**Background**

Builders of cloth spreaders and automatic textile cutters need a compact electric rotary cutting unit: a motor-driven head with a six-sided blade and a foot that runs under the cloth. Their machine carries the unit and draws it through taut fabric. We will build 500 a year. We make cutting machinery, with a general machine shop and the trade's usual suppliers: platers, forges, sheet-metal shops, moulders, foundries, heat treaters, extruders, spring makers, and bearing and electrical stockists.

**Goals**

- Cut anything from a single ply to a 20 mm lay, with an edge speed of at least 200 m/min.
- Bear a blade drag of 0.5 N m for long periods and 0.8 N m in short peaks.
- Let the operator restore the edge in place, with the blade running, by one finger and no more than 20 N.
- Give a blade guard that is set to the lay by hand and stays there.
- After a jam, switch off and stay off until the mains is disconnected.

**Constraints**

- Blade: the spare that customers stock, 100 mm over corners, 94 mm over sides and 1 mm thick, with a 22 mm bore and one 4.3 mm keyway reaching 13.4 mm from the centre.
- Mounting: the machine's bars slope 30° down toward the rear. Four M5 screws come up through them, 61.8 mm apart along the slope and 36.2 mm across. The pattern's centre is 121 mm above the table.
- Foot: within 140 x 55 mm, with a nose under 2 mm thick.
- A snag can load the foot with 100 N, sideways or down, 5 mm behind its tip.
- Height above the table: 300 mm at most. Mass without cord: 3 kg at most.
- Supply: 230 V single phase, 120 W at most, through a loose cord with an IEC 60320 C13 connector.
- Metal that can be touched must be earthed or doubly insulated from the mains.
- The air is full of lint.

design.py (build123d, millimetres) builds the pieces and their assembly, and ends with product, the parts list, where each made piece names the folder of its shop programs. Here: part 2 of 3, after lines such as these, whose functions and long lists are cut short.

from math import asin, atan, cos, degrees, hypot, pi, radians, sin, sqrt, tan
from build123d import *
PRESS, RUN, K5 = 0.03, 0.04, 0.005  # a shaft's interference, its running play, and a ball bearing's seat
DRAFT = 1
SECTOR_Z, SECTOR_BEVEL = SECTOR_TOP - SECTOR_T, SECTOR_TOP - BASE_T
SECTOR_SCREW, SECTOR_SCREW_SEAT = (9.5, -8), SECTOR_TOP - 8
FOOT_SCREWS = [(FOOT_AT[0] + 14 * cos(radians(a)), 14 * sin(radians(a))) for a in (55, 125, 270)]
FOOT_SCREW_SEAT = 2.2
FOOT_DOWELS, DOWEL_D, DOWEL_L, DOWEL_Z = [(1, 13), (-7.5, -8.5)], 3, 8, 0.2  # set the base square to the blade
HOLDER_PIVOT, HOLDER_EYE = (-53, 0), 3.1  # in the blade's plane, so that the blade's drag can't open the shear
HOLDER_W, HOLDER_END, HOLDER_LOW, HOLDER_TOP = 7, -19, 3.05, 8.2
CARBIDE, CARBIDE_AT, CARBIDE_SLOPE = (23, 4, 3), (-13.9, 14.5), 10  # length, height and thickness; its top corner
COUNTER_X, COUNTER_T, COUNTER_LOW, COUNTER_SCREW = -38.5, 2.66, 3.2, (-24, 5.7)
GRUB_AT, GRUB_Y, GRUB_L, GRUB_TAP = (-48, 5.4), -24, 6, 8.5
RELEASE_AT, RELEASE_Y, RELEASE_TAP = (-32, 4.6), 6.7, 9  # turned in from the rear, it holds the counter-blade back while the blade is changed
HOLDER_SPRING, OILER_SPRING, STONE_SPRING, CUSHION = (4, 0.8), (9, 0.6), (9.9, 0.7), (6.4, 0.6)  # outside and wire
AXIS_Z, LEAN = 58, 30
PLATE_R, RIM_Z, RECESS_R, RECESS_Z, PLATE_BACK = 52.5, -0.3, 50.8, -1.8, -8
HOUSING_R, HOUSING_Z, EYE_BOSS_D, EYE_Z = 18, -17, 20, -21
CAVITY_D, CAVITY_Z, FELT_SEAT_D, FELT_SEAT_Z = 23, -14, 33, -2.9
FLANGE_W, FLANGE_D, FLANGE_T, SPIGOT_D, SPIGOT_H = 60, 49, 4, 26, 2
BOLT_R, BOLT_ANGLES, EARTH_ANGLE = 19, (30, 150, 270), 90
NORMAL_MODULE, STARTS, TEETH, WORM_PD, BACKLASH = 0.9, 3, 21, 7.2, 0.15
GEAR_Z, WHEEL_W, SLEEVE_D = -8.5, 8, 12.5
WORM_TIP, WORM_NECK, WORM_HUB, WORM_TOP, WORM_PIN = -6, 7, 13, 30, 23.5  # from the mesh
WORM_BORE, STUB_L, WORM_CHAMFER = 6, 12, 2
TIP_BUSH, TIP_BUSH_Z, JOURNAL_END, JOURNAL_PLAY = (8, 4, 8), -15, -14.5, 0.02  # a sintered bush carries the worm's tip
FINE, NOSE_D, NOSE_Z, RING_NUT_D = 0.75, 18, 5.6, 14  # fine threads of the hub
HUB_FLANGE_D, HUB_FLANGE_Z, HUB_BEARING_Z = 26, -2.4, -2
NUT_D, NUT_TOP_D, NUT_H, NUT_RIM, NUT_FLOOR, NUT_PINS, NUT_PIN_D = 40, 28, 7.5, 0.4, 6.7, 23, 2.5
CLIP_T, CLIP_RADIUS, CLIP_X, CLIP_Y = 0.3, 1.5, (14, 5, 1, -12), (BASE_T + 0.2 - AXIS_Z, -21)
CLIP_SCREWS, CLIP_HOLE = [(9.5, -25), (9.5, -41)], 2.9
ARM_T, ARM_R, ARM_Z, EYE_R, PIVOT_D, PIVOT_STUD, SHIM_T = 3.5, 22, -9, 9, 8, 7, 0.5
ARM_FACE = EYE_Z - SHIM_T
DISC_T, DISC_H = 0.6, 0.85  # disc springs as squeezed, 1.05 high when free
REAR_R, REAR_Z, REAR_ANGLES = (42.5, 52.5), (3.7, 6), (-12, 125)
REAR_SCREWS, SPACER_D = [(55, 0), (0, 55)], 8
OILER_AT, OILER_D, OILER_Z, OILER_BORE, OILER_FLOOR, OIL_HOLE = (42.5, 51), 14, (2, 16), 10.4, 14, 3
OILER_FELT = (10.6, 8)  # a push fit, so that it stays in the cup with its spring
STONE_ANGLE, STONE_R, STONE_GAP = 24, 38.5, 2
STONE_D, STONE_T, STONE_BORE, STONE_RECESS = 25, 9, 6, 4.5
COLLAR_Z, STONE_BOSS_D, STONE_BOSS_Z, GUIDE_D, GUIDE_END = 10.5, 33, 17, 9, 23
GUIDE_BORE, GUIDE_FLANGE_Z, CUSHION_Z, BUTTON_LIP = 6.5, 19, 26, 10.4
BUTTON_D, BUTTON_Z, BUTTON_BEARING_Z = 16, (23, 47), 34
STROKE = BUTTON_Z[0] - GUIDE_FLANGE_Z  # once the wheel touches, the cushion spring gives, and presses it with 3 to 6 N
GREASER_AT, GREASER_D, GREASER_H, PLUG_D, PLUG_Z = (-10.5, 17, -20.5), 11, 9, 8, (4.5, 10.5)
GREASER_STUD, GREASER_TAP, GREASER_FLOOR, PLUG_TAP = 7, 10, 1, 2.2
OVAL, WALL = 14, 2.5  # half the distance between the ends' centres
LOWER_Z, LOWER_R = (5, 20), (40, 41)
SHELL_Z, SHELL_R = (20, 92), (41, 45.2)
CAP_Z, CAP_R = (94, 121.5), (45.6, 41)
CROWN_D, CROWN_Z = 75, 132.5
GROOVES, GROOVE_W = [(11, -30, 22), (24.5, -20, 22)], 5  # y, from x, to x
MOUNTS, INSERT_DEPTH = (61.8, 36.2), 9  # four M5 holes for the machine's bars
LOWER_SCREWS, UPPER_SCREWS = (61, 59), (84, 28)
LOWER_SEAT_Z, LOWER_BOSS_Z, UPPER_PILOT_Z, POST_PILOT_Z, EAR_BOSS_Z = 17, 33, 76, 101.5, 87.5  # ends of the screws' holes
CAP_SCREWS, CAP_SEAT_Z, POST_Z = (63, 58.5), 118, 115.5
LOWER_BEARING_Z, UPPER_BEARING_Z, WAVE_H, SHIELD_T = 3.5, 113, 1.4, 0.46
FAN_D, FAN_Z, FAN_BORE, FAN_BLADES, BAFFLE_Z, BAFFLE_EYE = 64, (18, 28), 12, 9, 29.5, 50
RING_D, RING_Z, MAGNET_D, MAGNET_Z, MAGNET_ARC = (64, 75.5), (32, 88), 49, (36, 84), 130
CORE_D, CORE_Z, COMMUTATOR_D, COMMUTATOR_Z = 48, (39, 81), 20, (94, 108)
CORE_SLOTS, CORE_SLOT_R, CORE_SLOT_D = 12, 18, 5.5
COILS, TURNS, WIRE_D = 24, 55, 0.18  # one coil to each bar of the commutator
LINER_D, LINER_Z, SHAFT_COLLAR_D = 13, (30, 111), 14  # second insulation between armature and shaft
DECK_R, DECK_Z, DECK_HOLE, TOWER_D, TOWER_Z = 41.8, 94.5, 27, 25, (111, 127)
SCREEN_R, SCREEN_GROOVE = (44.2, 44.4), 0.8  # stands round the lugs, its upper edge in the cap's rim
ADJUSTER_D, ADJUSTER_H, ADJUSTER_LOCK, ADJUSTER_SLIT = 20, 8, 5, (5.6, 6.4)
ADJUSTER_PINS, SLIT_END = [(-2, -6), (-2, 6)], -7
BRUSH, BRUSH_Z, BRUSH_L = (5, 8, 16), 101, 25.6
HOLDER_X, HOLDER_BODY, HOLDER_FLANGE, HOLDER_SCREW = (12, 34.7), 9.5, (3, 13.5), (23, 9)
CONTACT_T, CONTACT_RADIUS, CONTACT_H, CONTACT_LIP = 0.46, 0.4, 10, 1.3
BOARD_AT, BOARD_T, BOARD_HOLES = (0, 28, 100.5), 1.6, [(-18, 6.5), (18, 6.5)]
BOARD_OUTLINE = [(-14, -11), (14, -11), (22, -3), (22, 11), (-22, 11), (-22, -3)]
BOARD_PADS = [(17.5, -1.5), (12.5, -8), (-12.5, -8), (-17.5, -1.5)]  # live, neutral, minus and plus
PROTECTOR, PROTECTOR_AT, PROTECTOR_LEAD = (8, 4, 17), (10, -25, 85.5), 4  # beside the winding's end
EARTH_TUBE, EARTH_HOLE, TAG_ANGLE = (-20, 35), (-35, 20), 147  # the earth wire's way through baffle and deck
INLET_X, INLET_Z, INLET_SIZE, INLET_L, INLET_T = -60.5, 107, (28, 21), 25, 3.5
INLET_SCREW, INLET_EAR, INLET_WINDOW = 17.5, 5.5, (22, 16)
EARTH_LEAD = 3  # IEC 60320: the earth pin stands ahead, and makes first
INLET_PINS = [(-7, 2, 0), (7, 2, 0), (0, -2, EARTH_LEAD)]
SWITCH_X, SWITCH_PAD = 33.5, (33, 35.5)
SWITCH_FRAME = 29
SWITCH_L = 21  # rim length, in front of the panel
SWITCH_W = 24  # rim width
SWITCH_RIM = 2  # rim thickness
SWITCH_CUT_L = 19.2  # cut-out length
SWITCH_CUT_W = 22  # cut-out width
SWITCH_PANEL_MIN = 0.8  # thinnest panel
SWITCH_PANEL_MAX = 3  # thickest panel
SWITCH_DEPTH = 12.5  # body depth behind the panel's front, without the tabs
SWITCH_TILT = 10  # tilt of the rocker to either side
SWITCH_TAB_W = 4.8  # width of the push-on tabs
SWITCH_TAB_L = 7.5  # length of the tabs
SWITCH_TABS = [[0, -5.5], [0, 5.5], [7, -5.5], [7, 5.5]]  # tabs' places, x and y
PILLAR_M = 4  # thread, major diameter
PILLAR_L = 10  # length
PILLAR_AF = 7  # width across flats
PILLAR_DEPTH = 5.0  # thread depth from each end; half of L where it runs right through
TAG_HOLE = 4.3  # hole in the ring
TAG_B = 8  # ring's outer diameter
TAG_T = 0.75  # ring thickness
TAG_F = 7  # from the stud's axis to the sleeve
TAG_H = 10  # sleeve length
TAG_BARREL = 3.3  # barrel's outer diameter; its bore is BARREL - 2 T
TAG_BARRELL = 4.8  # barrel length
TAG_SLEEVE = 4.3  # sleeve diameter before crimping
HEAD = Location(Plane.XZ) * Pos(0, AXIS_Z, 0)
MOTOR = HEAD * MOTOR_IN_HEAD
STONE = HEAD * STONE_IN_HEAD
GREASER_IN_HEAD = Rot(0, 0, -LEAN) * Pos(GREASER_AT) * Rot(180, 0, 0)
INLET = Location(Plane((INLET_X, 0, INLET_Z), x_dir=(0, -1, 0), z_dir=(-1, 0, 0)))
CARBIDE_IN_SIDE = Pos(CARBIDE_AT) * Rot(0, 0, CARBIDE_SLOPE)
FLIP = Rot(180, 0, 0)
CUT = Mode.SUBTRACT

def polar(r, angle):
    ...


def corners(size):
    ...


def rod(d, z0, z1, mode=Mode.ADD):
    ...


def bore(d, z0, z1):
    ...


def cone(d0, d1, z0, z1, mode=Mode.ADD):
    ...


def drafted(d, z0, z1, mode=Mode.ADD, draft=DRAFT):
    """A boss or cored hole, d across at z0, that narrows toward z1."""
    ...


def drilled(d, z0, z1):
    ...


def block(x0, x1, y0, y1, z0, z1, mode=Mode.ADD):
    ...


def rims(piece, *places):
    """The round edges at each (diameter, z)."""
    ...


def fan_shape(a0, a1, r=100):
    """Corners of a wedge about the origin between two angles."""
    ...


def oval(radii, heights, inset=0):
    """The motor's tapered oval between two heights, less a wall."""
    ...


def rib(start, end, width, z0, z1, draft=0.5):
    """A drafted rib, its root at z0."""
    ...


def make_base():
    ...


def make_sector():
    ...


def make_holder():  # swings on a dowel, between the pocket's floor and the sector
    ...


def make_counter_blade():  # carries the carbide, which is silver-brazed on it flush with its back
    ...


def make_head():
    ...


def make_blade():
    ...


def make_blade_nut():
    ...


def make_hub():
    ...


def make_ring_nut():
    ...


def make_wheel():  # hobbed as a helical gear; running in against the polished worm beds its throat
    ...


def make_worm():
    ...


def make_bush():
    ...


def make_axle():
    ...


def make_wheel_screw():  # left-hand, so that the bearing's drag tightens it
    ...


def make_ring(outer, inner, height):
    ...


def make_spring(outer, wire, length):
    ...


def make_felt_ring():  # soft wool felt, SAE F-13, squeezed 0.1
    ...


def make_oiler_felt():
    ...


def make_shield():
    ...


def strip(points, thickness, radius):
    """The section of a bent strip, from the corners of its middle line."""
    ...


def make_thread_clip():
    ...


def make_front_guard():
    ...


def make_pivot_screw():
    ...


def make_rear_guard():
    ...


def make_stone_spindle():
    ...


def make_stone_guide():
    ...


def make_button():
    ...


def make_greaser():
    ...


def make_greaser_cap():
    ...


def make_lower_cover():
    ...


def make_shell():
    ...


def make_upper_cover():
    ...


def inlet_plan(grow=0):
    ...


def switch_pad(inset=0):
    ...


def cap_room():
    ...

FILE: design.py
def make_cap():
    shoulder = CAP_Z[1]
    with BuildPart() as cap:
        add(oval(CAP_R, CAP_Z))
        fillet(cap.edges().group_by(Axis.Z)[-1], 1)
        drafted(CROWN_D, shoulder, CROWN_Z)
        fillet(cap.edges().group_by(Axis.Z)[-1], 1)
        extrude(Pos(Z=shoulder) * switch_pad(), amount=CROWN_Z - shoulder, taper=DRAFT)
        with BuildPart(mode=Mode.PRIVATE) as boss:
            extrude(Pos(Z=-14) * inlet_plan(1), amount=14, taper=DRAFT)
        add(INLET * boss.part)
        add(cap_room(), mode=CUT)
        extrude(Pos(Z=CAP_Z[0]) * screen_plan(0.2), amount=SCREEN_GROOVE, dir=(0, 0, 1), mode=CUT)
        with BuildSketch(Plane.XY.offset(CROWN_Z)):
            for y, x0, x1 in GROOVES:
                with Locations(((x0 + x1) / 2, y), ((x0 + x1) / 2, -y)):
                    SlotOverall(x1 - x0, GROOVE_W)
        extrude(amount=-0.6, mode=CUT)
        with Locations((SWITCH_X, 0)):
            block(-SWITCH_CUT_L / 2 - 0.1, SWITCH_CUT_L / 2 + 0.1, -SWITCH_CUT_W / 2, SWITCH_CUT_W / 2, CROWN_Z - WALL, CROWN_Z, CUT)
        for y in (1 - SWITCH_FRAME / 2, SWITCH_FRAME / 2 - 1):
            add(rib((SWITCH_X - SWITCH_L / 2, y), (SWITCH_X + SWITCH_L / 2, y), 2, CROWN_Z, CROWN_Z + SWITCH_RIM, DRAFT))
        with Locations(*corners(CAP_SCREWS)):
            drafted(7.2, shoulder, CAP_SEAT_Z, CUT)
            bore(3.8, POST_Z, shoulder)
        with BuildSketch(Plane(INLET)):
            RectangleRounded(INLET_WINDOW[0] + 0.6, INLET_WINDOW[1] + 0.6, 2)
        extrude(amount=-11, taper=DRAFT, mode=CUT)
        with Locations(INLET * Pos(-INLET_SCREW, 0), INLET * Pos(INLET_SCREW, 0)):
            drafted(2.5, 0, -7, CUT, 0.55)
    return cap.part


def make_fan():
    low, top = FAN_Z
    with BuildPart() as fan:
        rod(FAN_D, low, low + 2)
        drafted(FAN_BORE + 5, low + 2, top)
        with PolarLocations(0, FAN_BLADES):
            add(rib((13, 0), (FAN_D / 2 - 0.3, 0), 1.7, low + 2, top))
        bore(FAN_BORE, low, top)
    return fan.part


def make_shaft():
    tail, shoulder, step = WORM_TOP - FLANGE_W - STUB_L, WORM_TOP - FLANGE_W, LOWER_BEARING_Z + 8
    with BuildPart() as shaft:
        rod(WORM_BORE - K5, tail, shoulder)
        rod(8, shoulder, LOWER_BEARING_Z - 0.3)
        rod(10 + K5, LOWER_BEARING_Z - 0.3, step)
        rod(FAN_BORE + PRESS, step, FAN_Z[1])  # knurled under the fan
        rod(SHAFT_COLLAR_D, FAN_Z[1], LINER_Z[0])  # stops the fan on one side and the armature's liner on the other
        rod(10, *LINER_Z)  # knurled under the core, as a key for the liner's epoxy
        rod(9, LINER_Z[1], UPPER_BEARING_Z)
        rod(7 + K5, UPPER_BEARING_Z, UPPER_BEARING_Z + 6)
        chamfer(rims(shaft, (WORM_BORE, tail), (10, LOWER_BEARING_Z - 0.3), (10, LINER_Z[1]), (7, UPPER_BEARING_Z + 6)), 0.3)
        with Locations(Pos(Z=WORM_PIN - FLANGE_W) * Rot(90, 0, 0)):
            bore(1.5, -5, 5)
    return shaft.part


def make_flux_ring():
    with BuildPart() as ring:
        rod(RING_D[1], *RING_Z)
        bore(RING_D[0], *RING_Z)
        chamfer(rims(ring, (RING_D[1], RING_Z[0])), 0.5)
    return ring.part


def make_adjuster():
    with BuildPart() as adjuster:
        rod(ADJUSTER_D, 0, ADJUSTER_H)
        chamfer(rims(adjuster, (ADJUSTER_D, 0)), 0.7)
        chamfer(rims(adjuster, (ADJUSTER_D, ADJUSTER_H)), 0.4)
        bore(14, 0, 1)  # bears on the outer ring only
        block(SLIT_END, ADJUSTER_D, -ADJUSTER_D, ADJUSTER_D, *ADJUSTER_SLIT, CUT)  # the lock screw pinches this slit and jams the thread
        with Locations((ADJUSTER_LOCK, 0)):
            bore(3, 0, ADJUSTER_SLIT[0])
            bore(3.4, ADJUSTER_SLIT[0], ADJUSTER_H)
        with Locations(*ADJUSTER_PINS):
            drilled(2.5, ADJUSTER_H, ADJUSTER_H - 4.5)
    return adjuster.part


def brush_channel():
    x0, x1 = HOLDER_X
    with BuildPart() as channel:
        with BuildSketch(Plane((x1, 0, BRUSH_Z), x_dir=(0, 1, 0), z_dir=(-1, 0, 0))):
            Rectangle(BRUSH[0] + 0.6, BRUSH[1] + 0.6)
        extrude(amount=x1 - x0, taper=0.55)
    return channel.part


def make_brush_holder():
    (x0, x1), top = HOLDER_X, 2 * BRUSH_Z - DECK_Z
    with BuildPart() as holder:
        add(rib((x0, 0), (x1 - 1, 0), HOLDER_BODY, DECK_Z, top, 0.55))
        with BuildSketch(Plane.XY.offset(DECK_Z)):  # the contact clip hooks behind this flange
            with Locations((x1 - HOLDER_FLANGE[0] / 2, 0)):
                RectangleRounded(*HOLDER_FLANGE, 0.7)
        extrude(amount=top - DECK_Z, taper=0.55)
        with BuildSketch(Plane.XY.offset(DECK_Z)):
            with Locations((HOLDER_SCREW[0], 0)):
                SlotCenterToCenter(2 * HOLDER_SCREW[1], 7, rotation=90)
        extrude(amount=3, taper=DRAFT)
        with Locations(HOLDER_SCREW, (HOLDER_SCREW[0], -HOLDER_SCREW[1])):
            bore(3.2, DECK_Z, top)
        add(brush_channel(), mode=CUT)
    return holder.part


def contact_path():
    web = HOLDER_X[1] + 0.6 + CONTACT_T / 2
    side, lip = HOLDER_FLANGE[1] / 2 - 0.2 + CONTACT_T / 2, HOLDER_X[1] - HOLDER_FLANGE[0] - CONTACT_T / 2
    half = [(lip, side - CONTACT_LIP - CONTACT_T), (lip, side), (web, side)]
    return half + [(x, -y) for x, y in half[::-1]]


def make_contact_clip():
    with BuildPart() as clip:
        extrude(Pos(Z=DECK_Z) * strip(contact_path(), CONTACT_T, CONTACT_RADIUS), amount=CONTACT_H, dir=(0, 0, 1))
    return clip.part


def make_board():
    with BuildPart() as board:
        with BuildSketch():
            Polygon(*BOARD_OUTLINE, align=None)
        extrude(amount=BOARD_T)
        with Locations(*BOARD_HOLES):
            bore(3.2, 0, BOARD_T)
    return board.part


# Bought parts


def make_pan_screw(d, length, head, height, point=0):
    with BuildPart() as screw:
        rod(head, 0, height)
        fillet(rims(screw, (head, height)), 0.5 * height)
        rod(d, point - length, 0)
        if point:
            cone(0.2 * d, d, -length, point - length)
        with PolarLocations(0, 2, angular_range=180):
            block(-0.25 * head, 0.25 * head, -0.06 * head, 0.06 * head, 0.4 * height, height, CUT)
    return screw.part


def make_socket_screw(d, length, head, height, key):
    """Button head; with no height, a set screw."""
    with BuildPart() as screw:
        rod(d, -length, 0)
        if height:
            cone(head, 0.55 * head, 0, height)
        with BuildSketch(Plane.XY.offset(height)):
            RegularPolygon(key / 2, 6, major_radius=False)
        extrude(amount=-0.4 * d, mode=CUT)
    return screw.part


def make_bolt(d, length, flats, height):
    with BuildPart() as bolt:
        with BuildSketch():
            RegularPolygon(flats / 2, 6, major_radius=False)
        extrude(amount=height)
        rod(d, -length, 0)
    return bolt.part


def make_bearing(inner, outer, width):
    """Inner ring with its row of balls, and outer ring."""
    race, ball = inner + 0.32 * (outer - inner), 0.07 * (outer - inner)
    with BuildPart() as small:
        rod(race, 0, width)
        rod(race + 2 * ball, width / 2 - ball, width / 2 + ball)
        bore(inner, 0, width)
    with BuildPart() as large:
        rod(outer, 0, width)
        bore(race + ball / 1.5, 0, width)
        bore(race + 2 * ball + 0.04, width / 2 - ball - 0.02, width / 2 + ball + 0.02)
    return small.part, large.part

def make_disc_spring():
    with BuildPart() as disc:
        with BuildSketch(Plane.XZ):
            Polygon((8, 0), (8, DISC_T), (4.1, DISC_H), (4.1, DISC_H - DISC_T), align=None)
        revolve(axis=Axis.Z)
    return disc.part


def make_wave_washer():
    wave = (WAVE_H - 0.3) / 2
    edges = [Edge.make_spline([(*polar(r, a), wave + wave * cos(radians(3 * a))) for a in range(0, 360, 10)], periodic=True) for r in (10.7, 12.8)]
    with BuildPart() as washer:
        extrude(Face.make_surface_from_curves(*edges), amount=0.3, dir=(0, 0, 1))
    return washer.part


def make_stone():
    with BuildPart() as stone:
        rod(STONE_D, 0, STONE_T)
        bore(STONE_BORE, 0, STONE_T)
        bore(13, 0, STONE_RECESS)
    return stone.part


def make_magnet():
    with BuildPart() as magnet:
        with BuildSketch(Plane.XY.offset(MAGNET_Z[0])):
            Circle(RING_D[0] / 2 - 0.05)
            Circle(MAGNET_D / 2, mode=CUT)
            Polygon(*fan_shape(90 - MAGNET_ARC / 2, 90 + MAGNET_ARC / 2), align=None, mode=Mode.INTERSECT)
        extrude(amount=MAGNET_Z[1] - MAGNET_Z[0])
    return magnet.part


def make_armature():
    """Core and winding."""
    with BuildPart() as winding:
        rod(42, CORE_Z[0] - 9, CORE_Z[1] + 9)
        fillet(winding.edges().filter_by(GeomType.CIRCLE), 6)
        bore(50, *CORE_Z)
        bore(26, 0, LINER_Z[0] + 6)  # keeps its distance from the shaft
        with PolarLocations(CORE_SLOT_R, CORE_SLOTS):
            rod(CORE_SLOT_D, *CORE_Z)
        rod(COMMUTATOR_D - 2, CORE_Z[1] + 9, COMMUTATOR_Z[0])
        bore(LINER_D, 0, CROWN_Z)
    with BuildPart() as core:
        rod(CORE_D, *CORE_Z)
        with PolarLocations(CORE_SLOT_R, CORE_SLOTS):
            bore(CORE_SLOT_D, *CORE_Z)
            block(0, 10, -1, 1, *CORE_Z, CUT)
        bore(LINER_D, *CORE_Z)
    return core.part, winding.part


def make_protector():
    w, t, h = PROTECTOR
    with BuildPart() as protector:
        block(-w / 2, w / 2, -t / 2, t / 2, 0, h)
        fillet(protector.edges().filter_by(Axis.Z), 1)
        with GridLocations(w / 2, 0, 2, 1):
            rod(1, h, h + PROTECTOR_LEAD)
    return protector.part


def screen_plan(play=0):
    with BuildSketch() as plan:
        SlotCenterToCenter(2 * OVAL, 2 * (SCREEN_R[1] + play))
        SlotCenterToCenter(2 * OVAL, 2 * (SCREEN_R[0] - play), mode=CUT)
    return plan.sketch


def make_screen():
    """The air inlet's screen, without its slots."""
    low, top = SHELL_Z[1], CAP_Z[0] + SCREEN_GROOVE - 0.1
    with BuildPart() as screen:
        extrude(Pos(Z=low) * screen_plan(), amount=top - low, dir=(0, 0, 1))
    return screen.part


def make_carbide():
    with BuildPart() as carbide:
        Box(*CARBIDE, align=(Align.MAX, Align.MAX, Align.MIN))
    return carbide.part

def make_brush():
    """Cap, spring, lead and carbon, from the cap's outer face inward."""
    (a, b, c), hollow = BRUSH, COMMUTATOR_D / 2
    with BuildPart() as cap:
        block(-a / 2 - 0.75, a / 2 + 0.75, -b / 2 - 0.75, b / 2 + 0.75, 0, 0.6)
        fillet(cap.edges().filter_by(Axis.Z), 1)
        rod(2, 0, 1.6)
    with BuildPart() as spring:
        rod(4.4, 0.6, BRUSH_L - c)
        bore(3.4, 0, BRUSH_L)
    with BuildPart() as lead:
        rod(1.2, 1.6, BRUSH_L - c)
    with BuildPart() as carbon:
        block(-a / 2, a / 2, -b / 2, b / 2, BRUSH_L - c, BRUSH_L)
        with Locations(Pos(Z=HOLDER_X[1] + 0.6) * Rot(90, 0, 0)):
            bore(2 * hollow, -b, b)
    return cap.part, spring.part, lead.part, carbon.part


def make_inlet():
    (w, h), floor = INLET_SIZE, INLET_L - 17
    with BuildPart() as inlet:
        with BuildSketch():
            Polygon(*[(i * x, j * y) for i, j in ((1, 1), (-1, -1)) for x, y in ((w / 2 - 2, -h / 2), (INLET_SCREW + 3, -4.6), (INLET_SCREW + 3, 4.6), (w / 2 - 2, h / 2))], align=None)
            SlotCenterToCenter(2 * INLET_SCREW, 2 * INLET_EAR)
        extrude(amount=INLET_T)
        with BuildSketch() as shroud:
            Polygon((w / 2, h / 2), (-w / 2, h / 2), (-w / 2, -4), (-7.5, -h / 2), (7.5, -h / 2), (w / 2, -4), align=None)
            fillet(shroud.vertices(), 3)
        extrude(amount=INLET_L)
        with BuildSketch(Plane.XY.offset(floor)):  # IEC 60320 C14
            Polygon((12.3, 8.3), (-12.3, 8.3), (-12.3, -3.3), (-7.3, -8.3), (7.3, -8.3), (12.3, -3.3), align=None)
        extrude(amount=17, mode=CUT)
        with BuildSketch():
            RectangleRounded(*INLET_WINDOW, 2)
        extrude(amount=-3)
        with Locations((-INLET_SCREW, 0), (INLET_SCREW, 0)):
            bore(3.2, 0, INLET_T)
    with BuildPart() as pin:
        block(-1, 1, -2, 2, floor - EARTH_LEAD, floor + 12)
        chamfer(pin.edges().group_by(Axis.Z)[-1], 0.7)
        block(-0.4, 0.4, -2, 2, -9, floor)
    with BuildPart() as body:
        add(inlet.part)
        with Locations(*INLET_PINS):
            add(pin.part, mode=CUT)
    return body.part, pin.part


def make_switch_housing():
    with BuildPart() as housing:
        with Locations((0, 0, SWITCH_RIM / 2)):
            Box(SWITCH_L, SWITCH_W, SWITCH_RIM)
        fillet(housing.edges().filter_by(Axis.Z), 1)
        chamfer(housing.faces().sort_by(Axis.Z)[-1].edges(), 0.5)
        with Locations((0, 0, -SWITCH_DEPTH / 2)):
            Box(SWITCH_CUT_L - 0.3, SWITCH_CUT_W - 0.3, SWITCH_DEPTH)
        with BuildSketch(Plane.XZ):  # snap wedges at both ends; their slopes take every panel thickness
            end = SWITCH_CUT_L / 2
            Polygon((end - 0.2, -SWITCH_PANEL_MIN), (end + 0.1, -SWITCH_PANEL_MIN), (end + 0.6, -SWITCH_PANEL_MAX), (end - 0.2, -SWITCH_DEPTH * 0.65), align=None)
            mirror(about=Plane.YZ)
        extrude(amount=SWITCH_CUT_W * 0.22, both=True)
        with Locations((0, 0, -2.5 - SWITCH_L / 10)):  # well for the rocker
            Box(SWITCH_CUT_L - 2.3, SWITCH_CUT_W - 1.7, SWITCH_L, align=(Align.CENTER, Align.CENTER, Align.MIN), mode=Mode.SUBTRACT)
        with Locations(Location((0, 0, SWITCH_RIM / 2), (90, 0, 0))):
            Cylinder(0.65, SWITCH_CUT_W - 0.8, mode=Mode.SUBTRACT)  # the rocker's pivots snap in here
        with Locations(*[(x, y, -SWITCH_DEPTH - SWITCH_TAB_L / 2) for x, y in SWITCH_TABS]):
            Box(0.8, SWITCH_TAB_W, SWITCH_TAB_L)
        with Locations(*[Location((x, y, -SWITCH_DEPTH - SWITCH_TAB_L * 0.6), (0, 90, 0)) for x, y in SWITCH_TABS]):
            Cylinder(SWITCH_TAB_W / 7, 2, mode=Mode.SUBTRACT)
    return housing.part


def make_switch_rocker():
    r, slope = SWITCH_CUT_L / 2 - 1.3, tan(radians(SWITCH_TILT))
    top = SWITCH_RIM / 2 + 0.3  # height of the V's bottom above the pivot
    with BuildPart() as level:
        with BuildSketch(Plane.XZ):
            Circle(r)
            Polygon((0, top), (r, top + r * slope), (r, -2), (-r, -2), (-r, top + r * slope), align=None, mode=Mode.INTERSECT)
        extrude(amount=SWITCH_CUT_W / 2 - 1, both=True)
        with Locations(Location((0, 0, 0), (90, 0, 0))):
            Cylinder(0.6, SWITCH_CUT_W - 0.9)
        with BuildSketch(Plane(Location((0.55 * r, 0, top + 0.55 * r * slope), (0, -SWITCH_TILT, 0)))):
            Rectangle(r * 0.4, 0.6)  # I: on
        extrude(amount=-0.2, mode=Mode.SUBTRACT)
        with BuildSketch(Plane(Location((-0.55 * r, 0, top + 0.55 * r * slope), (0, SWITCH_TILT, 0)))):
            Circle(r * 0.2)  # O: off
            Circle(r * 0.2 - 0.5, mode=Mode.SUBTRACT)
        extrude(amount=-0.2, mode=Mode.SUBTRACT)
    with BuildPart() as rocker:
        with Locations(Location((0, 0, SWITCH_RIM / 2), (0, -SWITCH_TILT, 0))):
            add(level.part)
    return rocker.part


def make_pillar_standoff():
    up = (Align.CENTER, Align.CENTER, Align.MIN)
    with BuildPart() as standoff:
        Cylinder(0.59 * PILLAR_AF, PILLAR_L, align=up)
        chamfer(standoff.edges().filter_by(GeomType.CIRCLE), 0.08 * PILLAR_AF)  # turned ends, which cut the hexagon's corners
        with BuildSketch():
            RegularPolygon(PILLAR_AF / 2, 6, major_radius=False, rotation=30)
        extrude(amount=PILLAR_L, mode=Mode.INTERSECT)
        with Locations((0, 0, 0), (0, 0, PILLAR_L - PILLAR_DEPTH)):
            Cylinder(PILLAR_M / 2, PILLAR_DEPTH, align=up, mode=Mode.SUBTRACT)  # threads, at their major diameter
    return standoff.part


def make_tag_terminal():
    with BuildPart() as terminal:
        with BuildSketch():
            Circle(TAG_B / 2)
            with Locations((TAG_F / 2 - 0.1, 0)):
                Rectangle(TAG_F - 0.2, 0.85 * TAG_BARREL)  # the neck, which runs into the barrel
            Circle(TAG_HOLE / 2, mode=Mode.SUBTRACT)
        extrude(amount=TAG_T)
        with BuildSketch(Plane.YZ.offset(TAG_F - 0.8)):
            with Locations((0, TAG_BARREL / 2)):
                Circle(TAG_BARREL / 2)
                Circle(TAG_BARREL / 2 - TAG_T, mode=Mode.SUBTRACT)
        extrude(amount=TAG_BARRELL)
    return terminal.part


def make_tag_sleeve():
    with BuildPart() as sleeve:
        with BuildSketch(Plane.YZ.offset(TAG_F)):
            with Locations((0, TAG_BARREL / 2)):
                Circle(TAG_SLEEVE / 2)
                Circle(TAG_BARREL / 2 + 0.03, mode=Mode.SUBTRACT)
        extrude(amount=TAG_H)
        fillet(sleeve.edges().filter_by(GeomType.CIRCLE).group_by(Axis.X)[-1].sort_by(SortBy.RADIUS)[-1], 0.2)
    return sleeve.part


if __name__ == "__main__":
    SIDE, BACK = Location(Plane.XZ), HEAD * FLIP
    WORM, SWITCH = MOTOR * Pos(Z=-FLANGE_W), MOTOR * Pos(SWITCH_X, 0, CROWN_Z) * Rot(0, 0, 180)
    GREASER, OILER = HEAD * GREASER_IN_HEAD, HEAD * Pos(polar(*OILER_AT))
    BOLTS = [MOTOR * Pos(polar(BOLT_R, a)) * FLIP for a in BOLT_ANGLES]
    PILLAR = MOTOR * Pos(polar(BOLT_R, EARTH_ANGLE))
    EARTH = PILLAR * Pos(Z=PILLAR_L) * Rot(0, 0, TAG_ANGLE)
    ENDS = [MOTOR, MOTOR * Rot(0, 0, 180)]
    BRUSHES = [end * Location(Plane((HOLDER_X[1] + 0.6, 0, BRUSH_Z), x_dir=(0, 1, 0), z_dir=(-1, 0, 0))) for end in ENDS]
    GRUB = SIDE * Pos(*GRUB_AT, -GRUB_Y)
    insert, cover_screw = make_ring(6, 5, -8), make_pan_screw(3.5, 16, 6.6, 2.9, 2.8)
    small_screw, guard_screw = make_pan_screw(2.9, 9.5, 5.5, 2.4, 2.3), make_pan_screw(3, 12, 5.6, 2.4)
    clip_screw, foot_screw = make_socket_screw(2.5, 6, 4.7, 1.4, 1.5), make_socket_screw(4, 6, 7.6, 2.2, 2.5)
    lower, upper, hub_bearing, button_bearing = (make_bearing(*s) for s in ((10, 26, 8), (7, 19, 6), (6, 13, 5), (5, 11, 5)))
    core, winding = make_armature()
    brush_cap, brush_spring, brush_lead, carbon = make_brush()
    inlet, inlet_pin = make_inlet()
    magnet, disc, bolt, split_washer = make_magnet(), make_disc_spring(), make_bolt(5, 12, 8, 3.5), make_ring(9.2, 5.1, 1.2)
    dowel, earth_washer = make_ring(DOWEL_D, 0, DOWEL_L), make_ring(7.6, 4.1, 0.9)
    brush_holder, contact_clip = make_brush_holder(), make_contact_clip()
    assembly = Compound(children=[
        HEAD * make_head(),  # Head-1
        Pos() * make_base(),  # Base-1
        Pos(Z=SECTOR_Z) * make_sector(),  # Sector-1
        *[Pos(*p, FOOT_SCREW_SEAT) * FLIP * foot_screw for p in FOOT_SCREWS],  # Foot screw
        *[Pos(*p, DOWEL_Z) * dowel for p in FOOT_DOWELS],  # Foot dowel
        Pos(*SECTOR_SCREW, SECTOR_SCREW_SEAT) * FLIP * make_socket_screw(3, 8, 5.7, 1.65, 2),  # Sector screw-1
        Pos() * make_holder(),  # Counter-blade holder-1
        SIDE * Pos(Z=CARBIDE[2] - COUNTER_T) * make_counter_blade(),  # Counter-blade-1
        SIDE * CARBIDE_IN_SIDE * make_carbide(),  # Carbide edge-1
        SIDE * Pos(*COUNTER_SCREW, CARBIDE[2] - COUNTER_T) * FLIP * make_pan_screw(2.5, 6, 5, 2.1),  # Counter-blade screw-1
        Pos(*HOLDER_PIVOT, DOWEL_Z) * dowel,  # Holder pin-1
        SIDE * Pos(*GRUB_AT, HOLDER_W) * make_spring(*HOLDER_SPRING, -GRUB_Y - GRUB_L - HOLDER_W),  # Holder spring-1
        GRUB * make_socket_screw(5, GRUB_L, 5, 0, 2.5),  # Grub screw-1
        SIDE * Pos(*RELEASE_AT, -RELEASE_Y) * FLIP * make_socket_screw(5, GRUB_L, 5, 0, 2.5),  # Release screw-1
        HEAD * make_axle(),  # Axle-1
        HEAD * make_hub(),  # Hub-1
        HEAD * Pos(Z=GEAR_Z - WHEEL_W / 2) * make_bush(),  # Wheel bush-1
        HEAD * Pos(Z=GEAR_Z) * Rot(0, 0, 180 - LEAN) * make_wheel(),  # Worm wheel-1
        HEAD * Pos(Z=HUB_BEARING_Z) * hub_bearing[0],  # Hub bearing inner-1
        HEAD * Pos(Z=HUB_BEARING_Z) * hub_bearing[1],  # Hub bearing outer-1
        HEAD * Pos(Z=HUB_BEARING_Z + 5) * make_ring_nut(),  # Ring nut-1
        HEAD * Pos(Z=HUB_BEARING_Z + 5) * make_wheel_screw(),  # Wheel screw-1
        HEAD * Pos(Z=FELT_SEAT_Z) * make_felt_ring(),  # Felt ring-1
        HEAD * make_blade(),  # Blade-1
        HEAD * make_blade_nut(),  # Blade nut-1
        HEAD * make_thread_clip(),  # Thread-stop clip-1
        *[HEAD * Pos(*p, PLATE_BACK - CLIP_T) * FLIP * clip_screw for p in CLIP_SCREWS],  # Clip screw
        HEAD * make_front_guard(),  # Front guard-1
        HEAD * Pos(Z=ARM_FACE) * make_ring(14, PIVOT_D, SHIM_T),  # Shim-1
        BACK * Pos(Z=ARM_T - ARM_FACE) * disc,  # Disc spring-1
        BACK * Pos(Z=ARM_T - ARM_FACE + 2 * DISC_H) * FLIP * disc,  # Disc spring-2
        BACK * Pos(Z=-EYE_Z) * make_pivot_screw(),  # Pivot screw-1
        HEAD * make_rear_guard(),  # Rear guard-1
        *[HEAD * Pos(*p, REAR_Z[1]) * guard_screw for p in REAR_SCREWS],  # Guard screw
        OILER * make_oiler_felt(),  # Oiler felt-1
        OILER * Pos(Z=OILER_FELT[1]) * make_spring(*OILER_SPRING, OILER_FLOOR - OILER_FELT[1]),  # Oiler spring-1
        STONE * make_stone_guide(),  # Sharpener bush-1
        STONE * make_stone_spindle(),  # Sharpener spindle-1
        STONE * make_stone(),  # Emery wheel-1
        STONE * Pos(Z=STONE_RECESS - 0.8) * make_ring(9, 4.3, 0.8),  # Emery washer-1
        STONE * Pos(Z=STONE_RECESS - 0.8) * FLIP * foot_screw,  # Emery screw-1
        STONE * Pos(Z=GUIDE_FLANGE_Z) * make_spring(*STONE_SPRING, BUTTON_BEARING_Z - GUIDE_FLANGE_Z),  # Sharpener spring-1
        STONE * Pos(Z=CUSHION_Z) * make_spring(*CUSHION, BUTTON_BEARING_Z - CUSHION_Z),  # Cushion spring-1
        STONE * make_button(),  # Sharpener button-1
        STONE * Pos(Z=BUTTON_BEARING_Z) * button_bearing[0],  # Button bearing inner-1
        STONE * Pos(Z=BUTTON_BEARING_Z) * button_bearing[1],  # Button bearing outer-1
        STONE * Pos(Z=BUTTON_BEARING_Z + 5) * make_ring(7, 3.2, 0.5),  # Button washer-1
        STONE * Pos(Z=BUTTON_BEARING_Z + 5.5) * make_pan_screw(3, 6, 5.6, 2.4),  # Button screw-1
        GREASER * make_greaser(),  # Greaser-1
        GREASER * make_greaser_cap(),  # Greaser cap-1
        MOTOR * make_lower_cover(),  # Lower cover-1
        *[place * insert for place in BOLTS],  # Bolt insert
        *[MOTOR * Pos(*p, LOWER_Z[0]) * FLIP * insert for p in corners(MOUNTS)],  # Mounting insert
        *[place * Pos(Z=FLANGE_T) * split_washer for place in BOLTS],  # Split washer
        *[place * Pos(Z=FLANGE_T + 1.2) * bolt for place in BOLTS],  # Head bolt
        PILLAR * make_pillar_standoff(),  # Earth spacer-1
        EARTH * make_tag_terminal(),  # Earth terminal-1
        EARTH * make_tag_sleeve(),  # Earth sleeve-1
        EARTH * Pos(Z=TAG_T) * earth_washer,  # Earth washer-1
        EARTH * Pos(Z=TAG_T + 0.9) * make_pan_screw(4, 6, 8, 3.1),  # Earth screw-1
        PILLAR * FLIP * Pos(Z=FLANGE_T) * earth_washer,  # Earth washer-2
        PILLAR * FLIP * Pos(Z=FLANGE_T + 0.9) * make_bolt(4, 10, 7, 2.8),  # Earth bolt-1
        MOTOR * Pos(Z=LOWER_BEARING_Z - WAVE_H - SHIELD_T) * make_shield(),  # Grease shield-1
        MOTOR * Pos(Z=LOWER_BEARING_Z - WAVE_H) * make_wave_washer(),  # Wave washer-1
        MOTOR * Pos(Z=LOWER_BEARING_Z) * lower[0],  # Lower bearing inner-1
        MOTOR * Pos(Z=LOWER_BEARING_Z) * lower[1],  # Lower bearing outer-1
        MOTOR * Pos(Z=UPPER_BEARING_Z) * upper[0],  # Upper bearing inner-1
        MOTOR * Pos(Z=UPPER_BEARING_Z) * upper[1],  # Upper bearing outer-1
        MOTOR * make_shaft(),  # Rotor shaft-1
        WORM * make_worm(),  # Worm-1
        WORM * Pos(Z=TIP_BUSH_Z) * make_ring(*TIP_BUSH),  # Worm bush-1
        WORM * Pos(0, 4, WORM_PIN) * Rot(90, 0, 0) * make_ring(1.5, 0.9, 8),  # Spring pin-1
        MOTOR * make_fan(),  # Fan-1

        MOTOR * Pos(Z=LINER_Z[0]) * make_ring(LINER_D + PRESS, 10 + RUN, LINER_Z[1] - LINER_Z[0]),  # Shaft liner-1
        MOTOR * core,  # Armature core-1
        MOTOR * winding,  # Armature winding-1
        MOTOR * Pos(Z=COMMUTATOR_Z[0]) * make_ring(COMMUTATOR_D, LINER_D, COMMUTATOR_Z[1] - COMMUTATOR_Z[0]),  # Commutator-1
        MOTOR * make_shell(),  # Shell-1
        MOTOR * make_flux_ring(),  # Flux ring-1
        *[end * magnet for end in ENDS],  # Magnet
        *[MOTOR * Pos(*p, LOWER_SEAT_Z) * FLIP * cover_screw for p in corners(LOWER_SCREWS)],  # Lower cover screw
        MOTOR * make_upper_cover(),  # Upper cover-1
        *[MOTOR * Pos(*p, DECK_Z) * cover_screw for p in corners(UPPER_SCREWS)],  # Upper cover screw
        MOTOR * Pos(Z=UPPER_BEARING_Z + 6) * make_adjuster(),  # Bearing adjuster-1
        MOTOR * Pos(ADJUSTER_LOCK, 0, UPPER_BEARING_Z + 6 + ADJUSTER_H) * make_socket_screw(3, 6, 5.7, 1.65, 2),  # Lock screw-1
        *[end * brush_holder for end in ENDS],  # Brush holder
        *[MOTOR * Pos(2 * x, 2 * y, DECK_Z + 3) * small_screw for x, y in corners(HOLDER_SCREW)],  # Brush holder screw
        *[place * brush_cap for place in BRUSHES],  # Brush cap
        *[place * brush_spring for place in BRUSHES],  # Brush spring
        *[place * brush_lead for place in BRUSHES],  # Brush lead
        *[place * carbon for place in BRUSHES],  # Brush carbon
        *[end * contact_clip for end in ENDS],  # Contact clip
        MOTOR * Pos(BOARD_AT) * make_board(),  # Supply board-1
        *[MOTOR * Pos(BOARD_AT) * Pos(*p, BOARD_T) * small_screw for p in BOARD_HOLES],  # Board screw
        MOTOR * Pos(PROTECTOR_AT) * make_protector(),  # Motor protector-1
        MOTOR * make_screen(),  # Air screen-1
        MOTOR * make_cap(),  # Cap-1
        *[MOTOR * Pos(*p, CAP_SEAT_Z) * cover_screw for p in corners(CAP_SCREWS)],  # Cap screw
        MOTOR * INLET * inlet,  # Inlet-1
        *[MOTOR * INLET * Pos(p) * inlet_pin for p in INLET_PINS],  # Inlet pin
        *[MOTOR * INLET * Pos(x, 0, INLET_T) * small_screw for x in (-INLET_SCREW, INLET_SCREW)],  # Inlet screw
        SWITCH * make_switch_housing(),  # Switch-1
        SWITCH * make_switch_rocker(),  # Rocker-1
    ])

    def made(folder, material, finish, *threads, **more):
        return {"folder": folder, "material": material, "finish": finish, **({"threads": list(threads)} if threads else {}), **more}

    def unit(name, material, finish, grams, **more):
        return {"bought": name, "material": material, "finish": finish, "grams": grams, **more}

    def thread(male, d, pitch, z0, z1, place=Pos()):
        return {"male": male, "d": d, "pitch": pitch, "from": at(place, 0, 0, z0), "to": at(place, 0, 0, z1)}

    def at(place, *point):
        return list((place * Pos(*point)).position)

    def way(place, *direction):
        return list(Vector(at(place, *direction)) - place.position)

    def copies(name, count):
        return [f"{name}-{k + 1}" for k in range(count)]

    def put(names, direction=None, travel=40, **more):
        return {"put": names if isinstance(names, list) else [names], **({"from": direction, "travel": travel} if direction else {}), **more}

    def wire(colour, *points):
        return {"d": 1.8, "finish": f"{colour} plastic", "through": [["frame", at(MOTOR, *p[:3]), way(MOTOR, *p[3:])] for p in points]}

    STEEL, ALLOY, CAST, NYLON = "free-cutting steel 11SMnPb30", "alloy steel 42CrMo4", "aluminium A356", "PA6-GF30 V0"
    CASE = "case-hardening steel 16MnCr5"
    LIGHT, DARK, RED = "#d8d8d8 plastic", "#606060 plastic", "#b02a2a plastic"
    BRUSH_SET, DOWEL = "motor carbon brush 5 x 8 x 16, with spring and cap", "hardened dowel pin 3 m6 x 8, steel, ISO 8734"
    ROCKER, C14 = "lit rocker switch 21 x 24, cut-out 19.2 x 22, 2-pole, 6 A, 230 V", "shrouded IEC appliance inlet C14, 10 A 250 V, screwed"
    TAG = "crimp ring terminal M4, red, 0.5-1.5 mm2"
    FRONT, REAR, UP, DOWN, OUT, IN = [0, -1, 0], [0, 1, 0], way(MOTOR, 0, 0, 1), way(MOTOR, 0, 0, -1), way(STONE, 0, 0, 1), way(STONE, 0, 0, -1)
    AFT, FORE, CENTRE = way(MOTOR, 1, 0, 0), way(MOTOR, -1, 0, 0), [0, 0, AXIS_Z]
    PADS = [(BOARD_AT[0] + x, BOARD_AT[1] + y, BOARD_AT[2] + BOARD_T, 0, 0, -1) for x, y in BOARD_PADS]
    LEADS = [(PROTECTOR_AT[0] + side * PROTECTOR[0] / 4, PROTECTOR_AT[1], PROTECTOR_AT[2] + PROTECTOR[2] + PROTECTOR_LEAD) for side in (1, -1)]
    TAG_END = at(MOTOR.inverse() * EARTH, TAG_F + TAG_H, 0, TAG_BARREL / 2)
    product = {
        "name": "Electric rotary cutting unit with a six-sided blade",
        "yearly": 500,
        "pieces": {
            "Head": made("head", CAST, "aluminium", thread(False, 5, 0.8, 0, -GREASER_TAP, GREASER_IN_HEAD)),
            "Base": made("base", "aluminium 6061-T6", "#6a6a6a paint"),  # coated with PTFE
            "Sector": made("sector", "mild steel S235", "nickel"),
            "Counter-blade holder": made("holder", STEEL, "nickel"),
            "Counter-blade": made("counter_blade", "mild steel S235", "steel"),
            "Holder spring": made("holder_spring", "spring steel", "steel"),
            # The M4 of axle and wheel screw is cut left-hand, and listed here without its hand
            "Axle": made("axle", CASE, "steel", thread(False, 4, 0.7, 2.9, -4.6), thread(False, 5, 0.8, EYE_Z, EYE_Z + PIVOT_STUD + 1.5)),
            "Hub": made("hub", STEEL, "blackened steel", thread(True, NOSE_D, FINE, 1.2, NOSE_Z), thread(False, RING_NUT_D, FINE, NOSE_Z, 2.4)),
            "Wheel bush": made("wheel_bush", "phosphor bronze", "bronze"),
            "Worm wheel": made("worm_wheel", "phosphor bronze", "bronze"),
            "Worm": made("worm", CASE, "steel"),
            "Ring nut": made("ring_nut", STEEL, "blackened steel", thread(True, RING_NUT_D, FINE, 0, 2.6)),
            "Wheel screw": made("wheel_screw", STEEL, "blackened steel", thread(True, 4, 0.7, 0, -6)),
            "Felt ring": made("felt_ring", "felt", "#a03c3c felt"),
            "Blade": made("blade", "tool steel O1", "steel"),
            "Blade nut": made("blade_nut", STEEL, "nickel", thread(False, NOSE_D, FINE, 0, NUT_FLOOR)),
            "Thread-stop clip": made("thread_clip", "spring steel", "blackened steel", flexible=True),
            "Front guard": made("front_guard", CAST, "aluminium"),
            "Pivot screw": made("pivot_screw", STEEL, "nickel", thread(True, 5, 0.8, 0, -PIVOT_STUD)),
            "Rear guard": made("rear_guard", CAST, "aluminium"),
            "Oiler felt": made("oiler_felt", "felt", "white felt"),
            "Oiler spring": made("oiler_spring", "spring steel", "steel"),
            "Sharpener bush": made("sharpener_bush", "phosphor bronze", "bronze"),
            "Sharpener spindle": made("sharpener_spindle", ALLOY, "steel"),
            "Sharpener spring": made("sharpener_spring", "spring steel", "steel"),
            "Cushion spring": made("cushion_spring", "spring steel", "steel"),
            "Sharpener button": made("sharpener_button", "acetal (POM)", RED),
            "Greaser": made("greaser", "brass C360", "brass", thread(True, 5, 0.8, 0, -GREASER_STUD), thread(False, PLUG_D, FINE, GREASER_H, PLUG_TAP)),
            "Greaser cap": made("greaser_cap", "acetal (POM)", RED, thread(True, PLUG_D, FINE, *PLUG_Z)),
            "Lower cover": made("lower_cover", NYLON, LIGHT),
            "Shell": made("shell", NYLON, DARK),
            "Upper cover": made("upper_cover", NYLON, DARK, thread(False, ADJUSTER_D, 1, TOWER_Z[1], UPPER_BEARING_Z + 5.5)),
            "Cap": made("cap", NYLON, LIGHT),
            "Fan": made("fan", NYLON, DARK),
            "Brush holder": made("brush_holder", "PBT-GF30 V0", DARK),
            "Contact clip": made("contact_clip", "brass C260", "brass", flexible=True),
            "Grease shield": made("grease_shield", "stainless steel 304", "steel"),
            "Rotor shaft": made("rotor_shaft", ALLOY, "steel"),
            "Flux ring": made("flux_ring", "mild steel S235", "zinc steel"),
            "Bearing adjuster": made("adjuster", "brass C360", "brass", thread(True, ADJUSTER_D, 1, 0, ADJUSTER_H)),
            "Supply board": made("supply_board", "FR4", "green"),
            # Machine screws with no spring washer, the ring nut and the made screws are set with thread-locker, which is not listed; grub and release screw have a nylon patch instead
            **{name: {"bought": standard} for standard, names in {
                "ISO7380 M4x6": ["Foot screw", "Emery screw"], "ISO7380 M3x8": ["Sector screw"], "ISO7045 M2.5x6": ["Counter-blade screw"],
                "ISO4026 M5x6": ["Grub screw", "Release screw"], "ISO7380 M2.5x6": ["Clip screw"], "ISO7045 M3x12": ["Guard screw"],
                "ISO7089 M4": ["Emery washer"], "ISO7089 M3": ["Button washer"], "ISO7045 M3x6": ["Button screw"],
                "ISO4017 M5x12": ["Head bolt"], "ISO7045 M4x6": ["Earth screw"], "ISO4017 M4x10": ["Earth bolt"],
                "ISO7380 M3x6": ["Lock screw"], "INSERT M5x8": ["Bolt insert", "Mounting insert"],
                "TAPPING 3.5x16": ["Lower cover screw", "Upper cover screw", "Cap screw"],
                "TAPPING 2.9x9.5": ["Brush holder screw", "Board screw", "Inlet screw"],
                "BEARING 686": ["Hub bearing inner", "Hub bearing outer"], "BEARING 685": ["Button bearing inner", "Button bearing outer"],
                "BEARING 6000": ["Lower bearing inner", "Lower bearing outer"], "BEARING 607": ["Upper bearing inner", "Upper bearing outer"],
            }.items() for name in names},
            "Foot dowel": unit(DOWEL, "hardened steel", "steel", 0.44),
            "Holder pin": unit(DOWEL, "hardened steel", "steel", 0.44),
            "Carbide edge": unit("tungsten carbide strip K20, ground, 3 x 4 x 23", "tungsten carbide", "steel", 4),
            "Worm bush": unit("sintered bronze bush 4 x 8 x 8", "sintered bronze SINT-A50, oil-soaked", "bronze", 1.99),
            "Shim": unit("shim ring 8 x 14 x 0.5, steel, DIN 988", "steel", "steel", 0.4),
            "Disc spring": unit("disc spring DIN 2093 B, 16 x 8.2 x 0.6, 280 N as fitted", "spring steel 51CrV4", "blackened steel", 0.7, flexible=True),
            "Wave washer": unit("wave spring washer for bearing 6000, 25.6 x 21.4 x 0.3, 40 N", "spring steel", "steel", 0.36, flexible=True),
            "Split washer": unit("spring lock washer M5, DIN 127 B, 5.1 x 9.2 x 1.2", "zinc steel", "zinc steel", 0.36),
            "Spring pin": unit("slotted spring pin ISO 8752 1.5 x 8, heavy duty, 1.58 kN", "spring steel", "steel", 0.07, flexible=True),
            "Earth spacer": unit("hexagon standoff M4 x 10, female-female, 7 across flats, brass", "brass", "brass", 2.78, threads=[thread(False, PILLAR_M, 0.7, end, PILLAR_DEPTH) for end in (0, PILLAR_L)]),
            "Earth terminal": unit(TAG, "copper, tinned", "tin", 0.56),
            "Earth sleeve": unit(TAG, "pvc", RED, 0.08),
            "Earth washer": unit("spring lock washer M4, DIN 127 B, 4.1 x 7.6 x 0.9", "zinc steel", "zinc steel", 0.2),
            "Emery wheel": unit("emery wheel 25 x 9 x 6", "bonded abrasive", "#e08a10 plastic", 9),
            "Magnet": unit("ferrite magnet segment 64 x 49 x 48, grade Y30H-2", "ferrite", "dark grey", 112),
            "Shaft liner": unit("glass-epoxy insulating tube 13 x 10 x 81", "glass-epoxy", "#b8b070 plastic", 8),
            "Armature core": unit(f"lamination stack 48 x 13 x 42 of insulated 0.5 sheets, {CORE_SLOTS} lined slots", "electrical steel M400-50A", "steel", 420),
            "Armature winding": unit(f"enamelled copper wire {WIRE_D}, class F, {COILS} coils of {TURNS} turns, for rectified 230 V, 90 W, 5950 rpm", "copper", "copper", 60),
            "Commutator": unit(f"moulded commutator 20 x 13 x 14, {COILS} bars", "copper", "copper", 15),
            "Motor protector": unit("bimetal motor protector 250 V, sleeved, self-holding: opens at 110 C, at 0.75 A, or in 1.5 s at 5 A", "steel in a polyester sleeve", "#eeeeee plastic", 2),
            "Air screen": unit("etched screen strip 0.2 x 2.7 x 334, slots 0.5 x 1.6 at 0.7, formed and welded to a loop", "stainless steel 304", "steel", 0.8),
            "Brush cap": unit(BRUSH_SET, "brass", "brass", 0.3),
            "Brush spring": unit(BRUSH_SET, "spring steel", "steel", 0.18, flexible=True),
            "Brush lead": unit(BRUSH_SET, "copper rope", "copper", 0.1),
            "Brush carbon": unit(BRUSH_SET, "carbon graphite", "black", 1.06),
            "Inlet": unit(C14, "pa6", "#555555 plastic", 11),
            "Inlet pin": unit(C14, "brass", "nickel", 1.3),
            "Switch": unit(ROCKER, "pa66", "#eeeeee plastic", 5.2),
            "Rocker": unit(ROCKER, "pc", "#1c8a24 plastic", 1.8),
        },
        "bodies": {
            "frame": ["Head-1"],
            "rotor": ["Rotor shaft-1", "Worm-1", "Spring pin-1", "Fan-1", "Shaft liner-1", "Armature core-1", "Armature winding-1", "Commutator-1",
                      "Lower bearing inner-1", "Upper bearing inner-1"],
            "blade": ["Hub-1", "Wheel bush-1", "Worm wheel-1", "Hub bearing outer-1", "Ring nut-1", "Blade-1", "Blade nut-1"],
            "guard": ["Front guard-1"],
            "holder": ["Counter-blade holder-1", "Counter-blade-1", "Carbide edge-1", "Counter-blade screw-1"],
            "button": ["Sharpener button-1", "Button bearing outer-1"],
            "race": ["Button bearing inner-1"],
            "stone": ["Sharpener spindle-1", "Emery wheel-1", "Emery washer-1", "Emery screw-1", "Button washer-1", "Button screw-1"],
            "plug": ["Greaser cap-1"],
            "rocker": ["Rocker-1"],
        },
        "joins": [
            *[[a, b, "press"] for a, b in (
                ("Axle-1", "Head-1"), ("Sharpener bush-1", "Head-1"), ("Wheel bush-1", "Hub-1"), ("Worm wheel-1", "Hub-1"),
                ("Worm bush-1", "Head-1"), ("Holder pin-1", "Base-1"), ("Foot dowel-1", "Base-1"), ("Foot dowel-2", "Base-1"), ("Earth spacer-1", "Lower cover-1"),
                ("Fan-1", "Rotor shaft-1"), ("Armature core-1", "Shaft liner-1"), ("Commutator-1", "Shaft liner-1"),
                ("Lower bearing inner-1", "Rotor shaft-1"), ("Upper bearing inner-1", "Rotor shaft-1"), ("Spring pin-1", "Worm-1"), ("Spring pin-1", "Rotor shaft-1"))],
            *[[name, "Lower cover-1", "press"] for name in copies("Bolt insert", 3) + copies("Mounting insert", 4)],  # melted in
            *[[name, "Flux ring-1", "glue"] for name in ("Magnet-1", "Magnet-2", "Shell-1")],
            *[[f"Contact clip-{k}", f"Brush holder-{k}", "clamp"] for k in (1, 2)],
            ["Shaft liner-1", "Rotor shaft-1", "glue"], ["Armature winding-1", "Armature core-1", "tie"],
            ["Motor protector-1", "Upper cover-1", "glue"], ["Carbide edge-1", "Counter-blade-1", "solder"],
            ["Switch-1", "Cap-1", "snap"], ["Button bearing outer-1", "Sharpener button-1", "snap"],
        ],
        "joints": [
            {"name": "motor", "type": "hinge", "on": "frame", "moves": "rotor", "at": at(MOTOR, 0, 0, 0), "axis": UP},
            {"name": "blade", "type": "hinge", "on": "frame", "moves": "blade", "at": CENTRE, "axis": FRONT},
            {"name": "guard", "type": "hinge", "on": "frame", "moves": "guard", "at": CENTRE, "axis": REAR, "range": [-11.3, 46], "holds_by": ["Disc spring-1", "Front guard-1"]},
            {"name": "counter", "type": "hinge", "on": "frame", "moves": "holder", "at": [*HOLDER_PIVOT, HOLDER_LOW], "axis": [0, 0, -1], "range": [0, 1.65]},
            {"name": "sharpen", "type": "slide", "on": "frame", "moves": "button", "at": at(STONE, 0, 0, STONE_BOSS_Z), "axis": IN, "range": [0, STROKE]},
            {"name": "emery", "type": "hinge", "on": "button", "moves": "race", "at": at(STONE, 0, 0, BUTTON_BEARING_Z), "axis": IN},
            {"name": "cushion", "type": "slide", "on": "race", "moves": "stone", "at": at(STONE, 0, 0, BUTTON_BEARING_Z), "axis": OUT, "range": [0, STROKE - STONE_GAP]},
            {"name": "grease", "type": "screw", "on": "frame", "moves": "plug", "at": at(GREASER, 0, 0, GREASER_H), "axis": FRONT, "pitch": FINE, "range": [-2200, 720], "comes_out": True},
            {"name": "switch", "type": "hinge", "on": "frame", "moves": "rocker", "at": at(SWITCH, 0, 0, 1), "axis": FRONT, "range": [0, 20], "holds_by": ["Rocker-1", "Switch-1"]},
        ],
        "stops": [
            {"joint": "guard", "at": -11.3, "between": ["Front guard-1", "Carbide edge-1"]},
            {"joint": "guard", "at": 46, "between": ["Front guard-1", "Head-1"]},
            {"joint": "counter", "at": 0, "between": ["Carbide edge-1", "Blade-1"]},
            {"joint": "counter", "at": 1.65, "between": ["Counter-blade holder-1", "Base-1"]},
            {"joint": "sharpen", "at": 0, "between": ["Sharpener spindle-1", "Sharpener bush-1"]},
            {"joint": "sharpen", "at": STROKE, "between": ["Sharpener button-1", "Sharpener bush-1"]},
            {"joint": "cushion", "at": 0, "between": ["Button washer-1", "Button bearing inner-1"]},
            {"joint": "grease", "at": 720, "between": ["Greaser cap-1", "Greaser-1"]},
        ],
        "followers": [{"joint": "cushion", "between": ["Emery wheel-1", "Blade-1"], "toward": -1}],
        "couples": [{"follows": "blade", "drive": "motor", "ratio": STARTS / TEETH, "between": ["Worm wheel-1", "Worm-1"]}],
        "springs": [
            {"copy": "Sharpener spring-1", "from": ["frame", at(STONE, 0, 0, GUIDE_FLANGE_Z)], "to": ["button", at(STONE, 0, 0, BUTTON_BEARING_Z)]},
            {"copy": "Cushion spring-1", "from": ["stone", at(STONE, 0, 0, CUSHION_Z)], "to": ["race", at(STONE, 0, 0, BUTTON_BEARING_Z)]},
            {"copy": "Holder spring-1", "from": ["frame", at(GRUB, 0, 0, -GRUB_L)], "to": ["holder", at(SIDE, *GRUB_AT, HOLDER_W)]},
        ],
        "cables": [  # soldered at both ends, but for the earth's crimp
            wire("brown", (INLET_X + 9, -7, INLET_Z + 2, 1, 0, 0), (-22, -14, 117.5, 1, -0.5, 0), (0, -20, 123, 1, 0, 0), (SWITCH_X - 7, -5.5, CROWN_Z - 18, 1, 0, 0)),
            wire("blue", (INLET_X + 9, 7, INLET_Z + 2, 1, 0, 0), (-22, 14, 117.5, 1, 0.5, 0), (0, 20, 123, 1, 0, 0), (SWITCH_X - 7, 5.5, CROWN_Z - 18, 1, 0, 0)),
            wire("red", (SWITCH_X, -5.5, CROWN_Z - 18, 0, -1, 0), (22, -19, 117, -1, -0.7, 0), (*LEADS[0], 0, 0, -1)),
            wire("red", (*LEADS[1], 0, 0, 1), (17, 0, 120, 0, 1, 0), PADS[0]),
            wire("blue", (SWITCH_X, 5.5, CROWN_Z - 18, 0, 1, 0), (26, 18, 117, -1, 0.5, 0), PADS[1]),
            wire("black", (*PADS[2][:3], 0, 0, 1), (20, 15, 117, 1, -0.5, 0), (34, 12, 108, 0.3, -0.3, -1), (33.5, 7.1, BRUSH_Z, 0, -1, 0)),
            wire("red", (*PADS[3][:3], 0, 0, 1), (-18, 19, 117, -1, -0.3, 0), (-34, 12, 108, -0.3, -0.3, -1), (-33.5, 7.1, BRUSH_Z, 0, -1, 0)),
            wire("green", (INLET_X + 9 - EARTH_LEAD, 0, INLET_Z - 2, 1, 0, 0), (*EARTH_HOLE, DECK_Z + 3, 0, 0, -1), (*EARTH_HOLE, RING_Z[1] - 5, 0, 0, -1), (-29, 28, 60, 0.2, 0.2, -1),
                 (*EARTH_TUBE, RING_Z[0] + 3, 0, 0, -1), (*EARTH_TUBE, LOWER_Z[1], 0, 0, -1), (*TAG_END, *polar(-1, TAG_ANGLE), 0)),
        ],
        "order": [
            put("Head-1"), put("Worm bush-1", UP, 90), put("Axle-1", FRONT), put("Sharpener bush-1", OUT),
            {"group": "stone", "steps": [put("Sharpener spindle-1"), put("Emery wheel-1", IN), put("Emery washer-1", IN), put("Emery screw-1", IN)]},
            put("@stone", IN, 70), put("Cushion spring-1", OUT), put("Sharpener spring-1", OUT),
            {"group": "button", "steps": [put("Sharpener button-1"), put(["Button bearing inner-1", "Button bearing outer-1"], IN)]},
            put("@button", OUT), put("Button washer-1", OUT), put("Button screw-1", OUT),
            put("Greaser-1", REAR), put("Greaser cap-1", REAR), put("Thread-stop clip-1", REAR, 60), put(copies("Clip screw", 2), REAR),
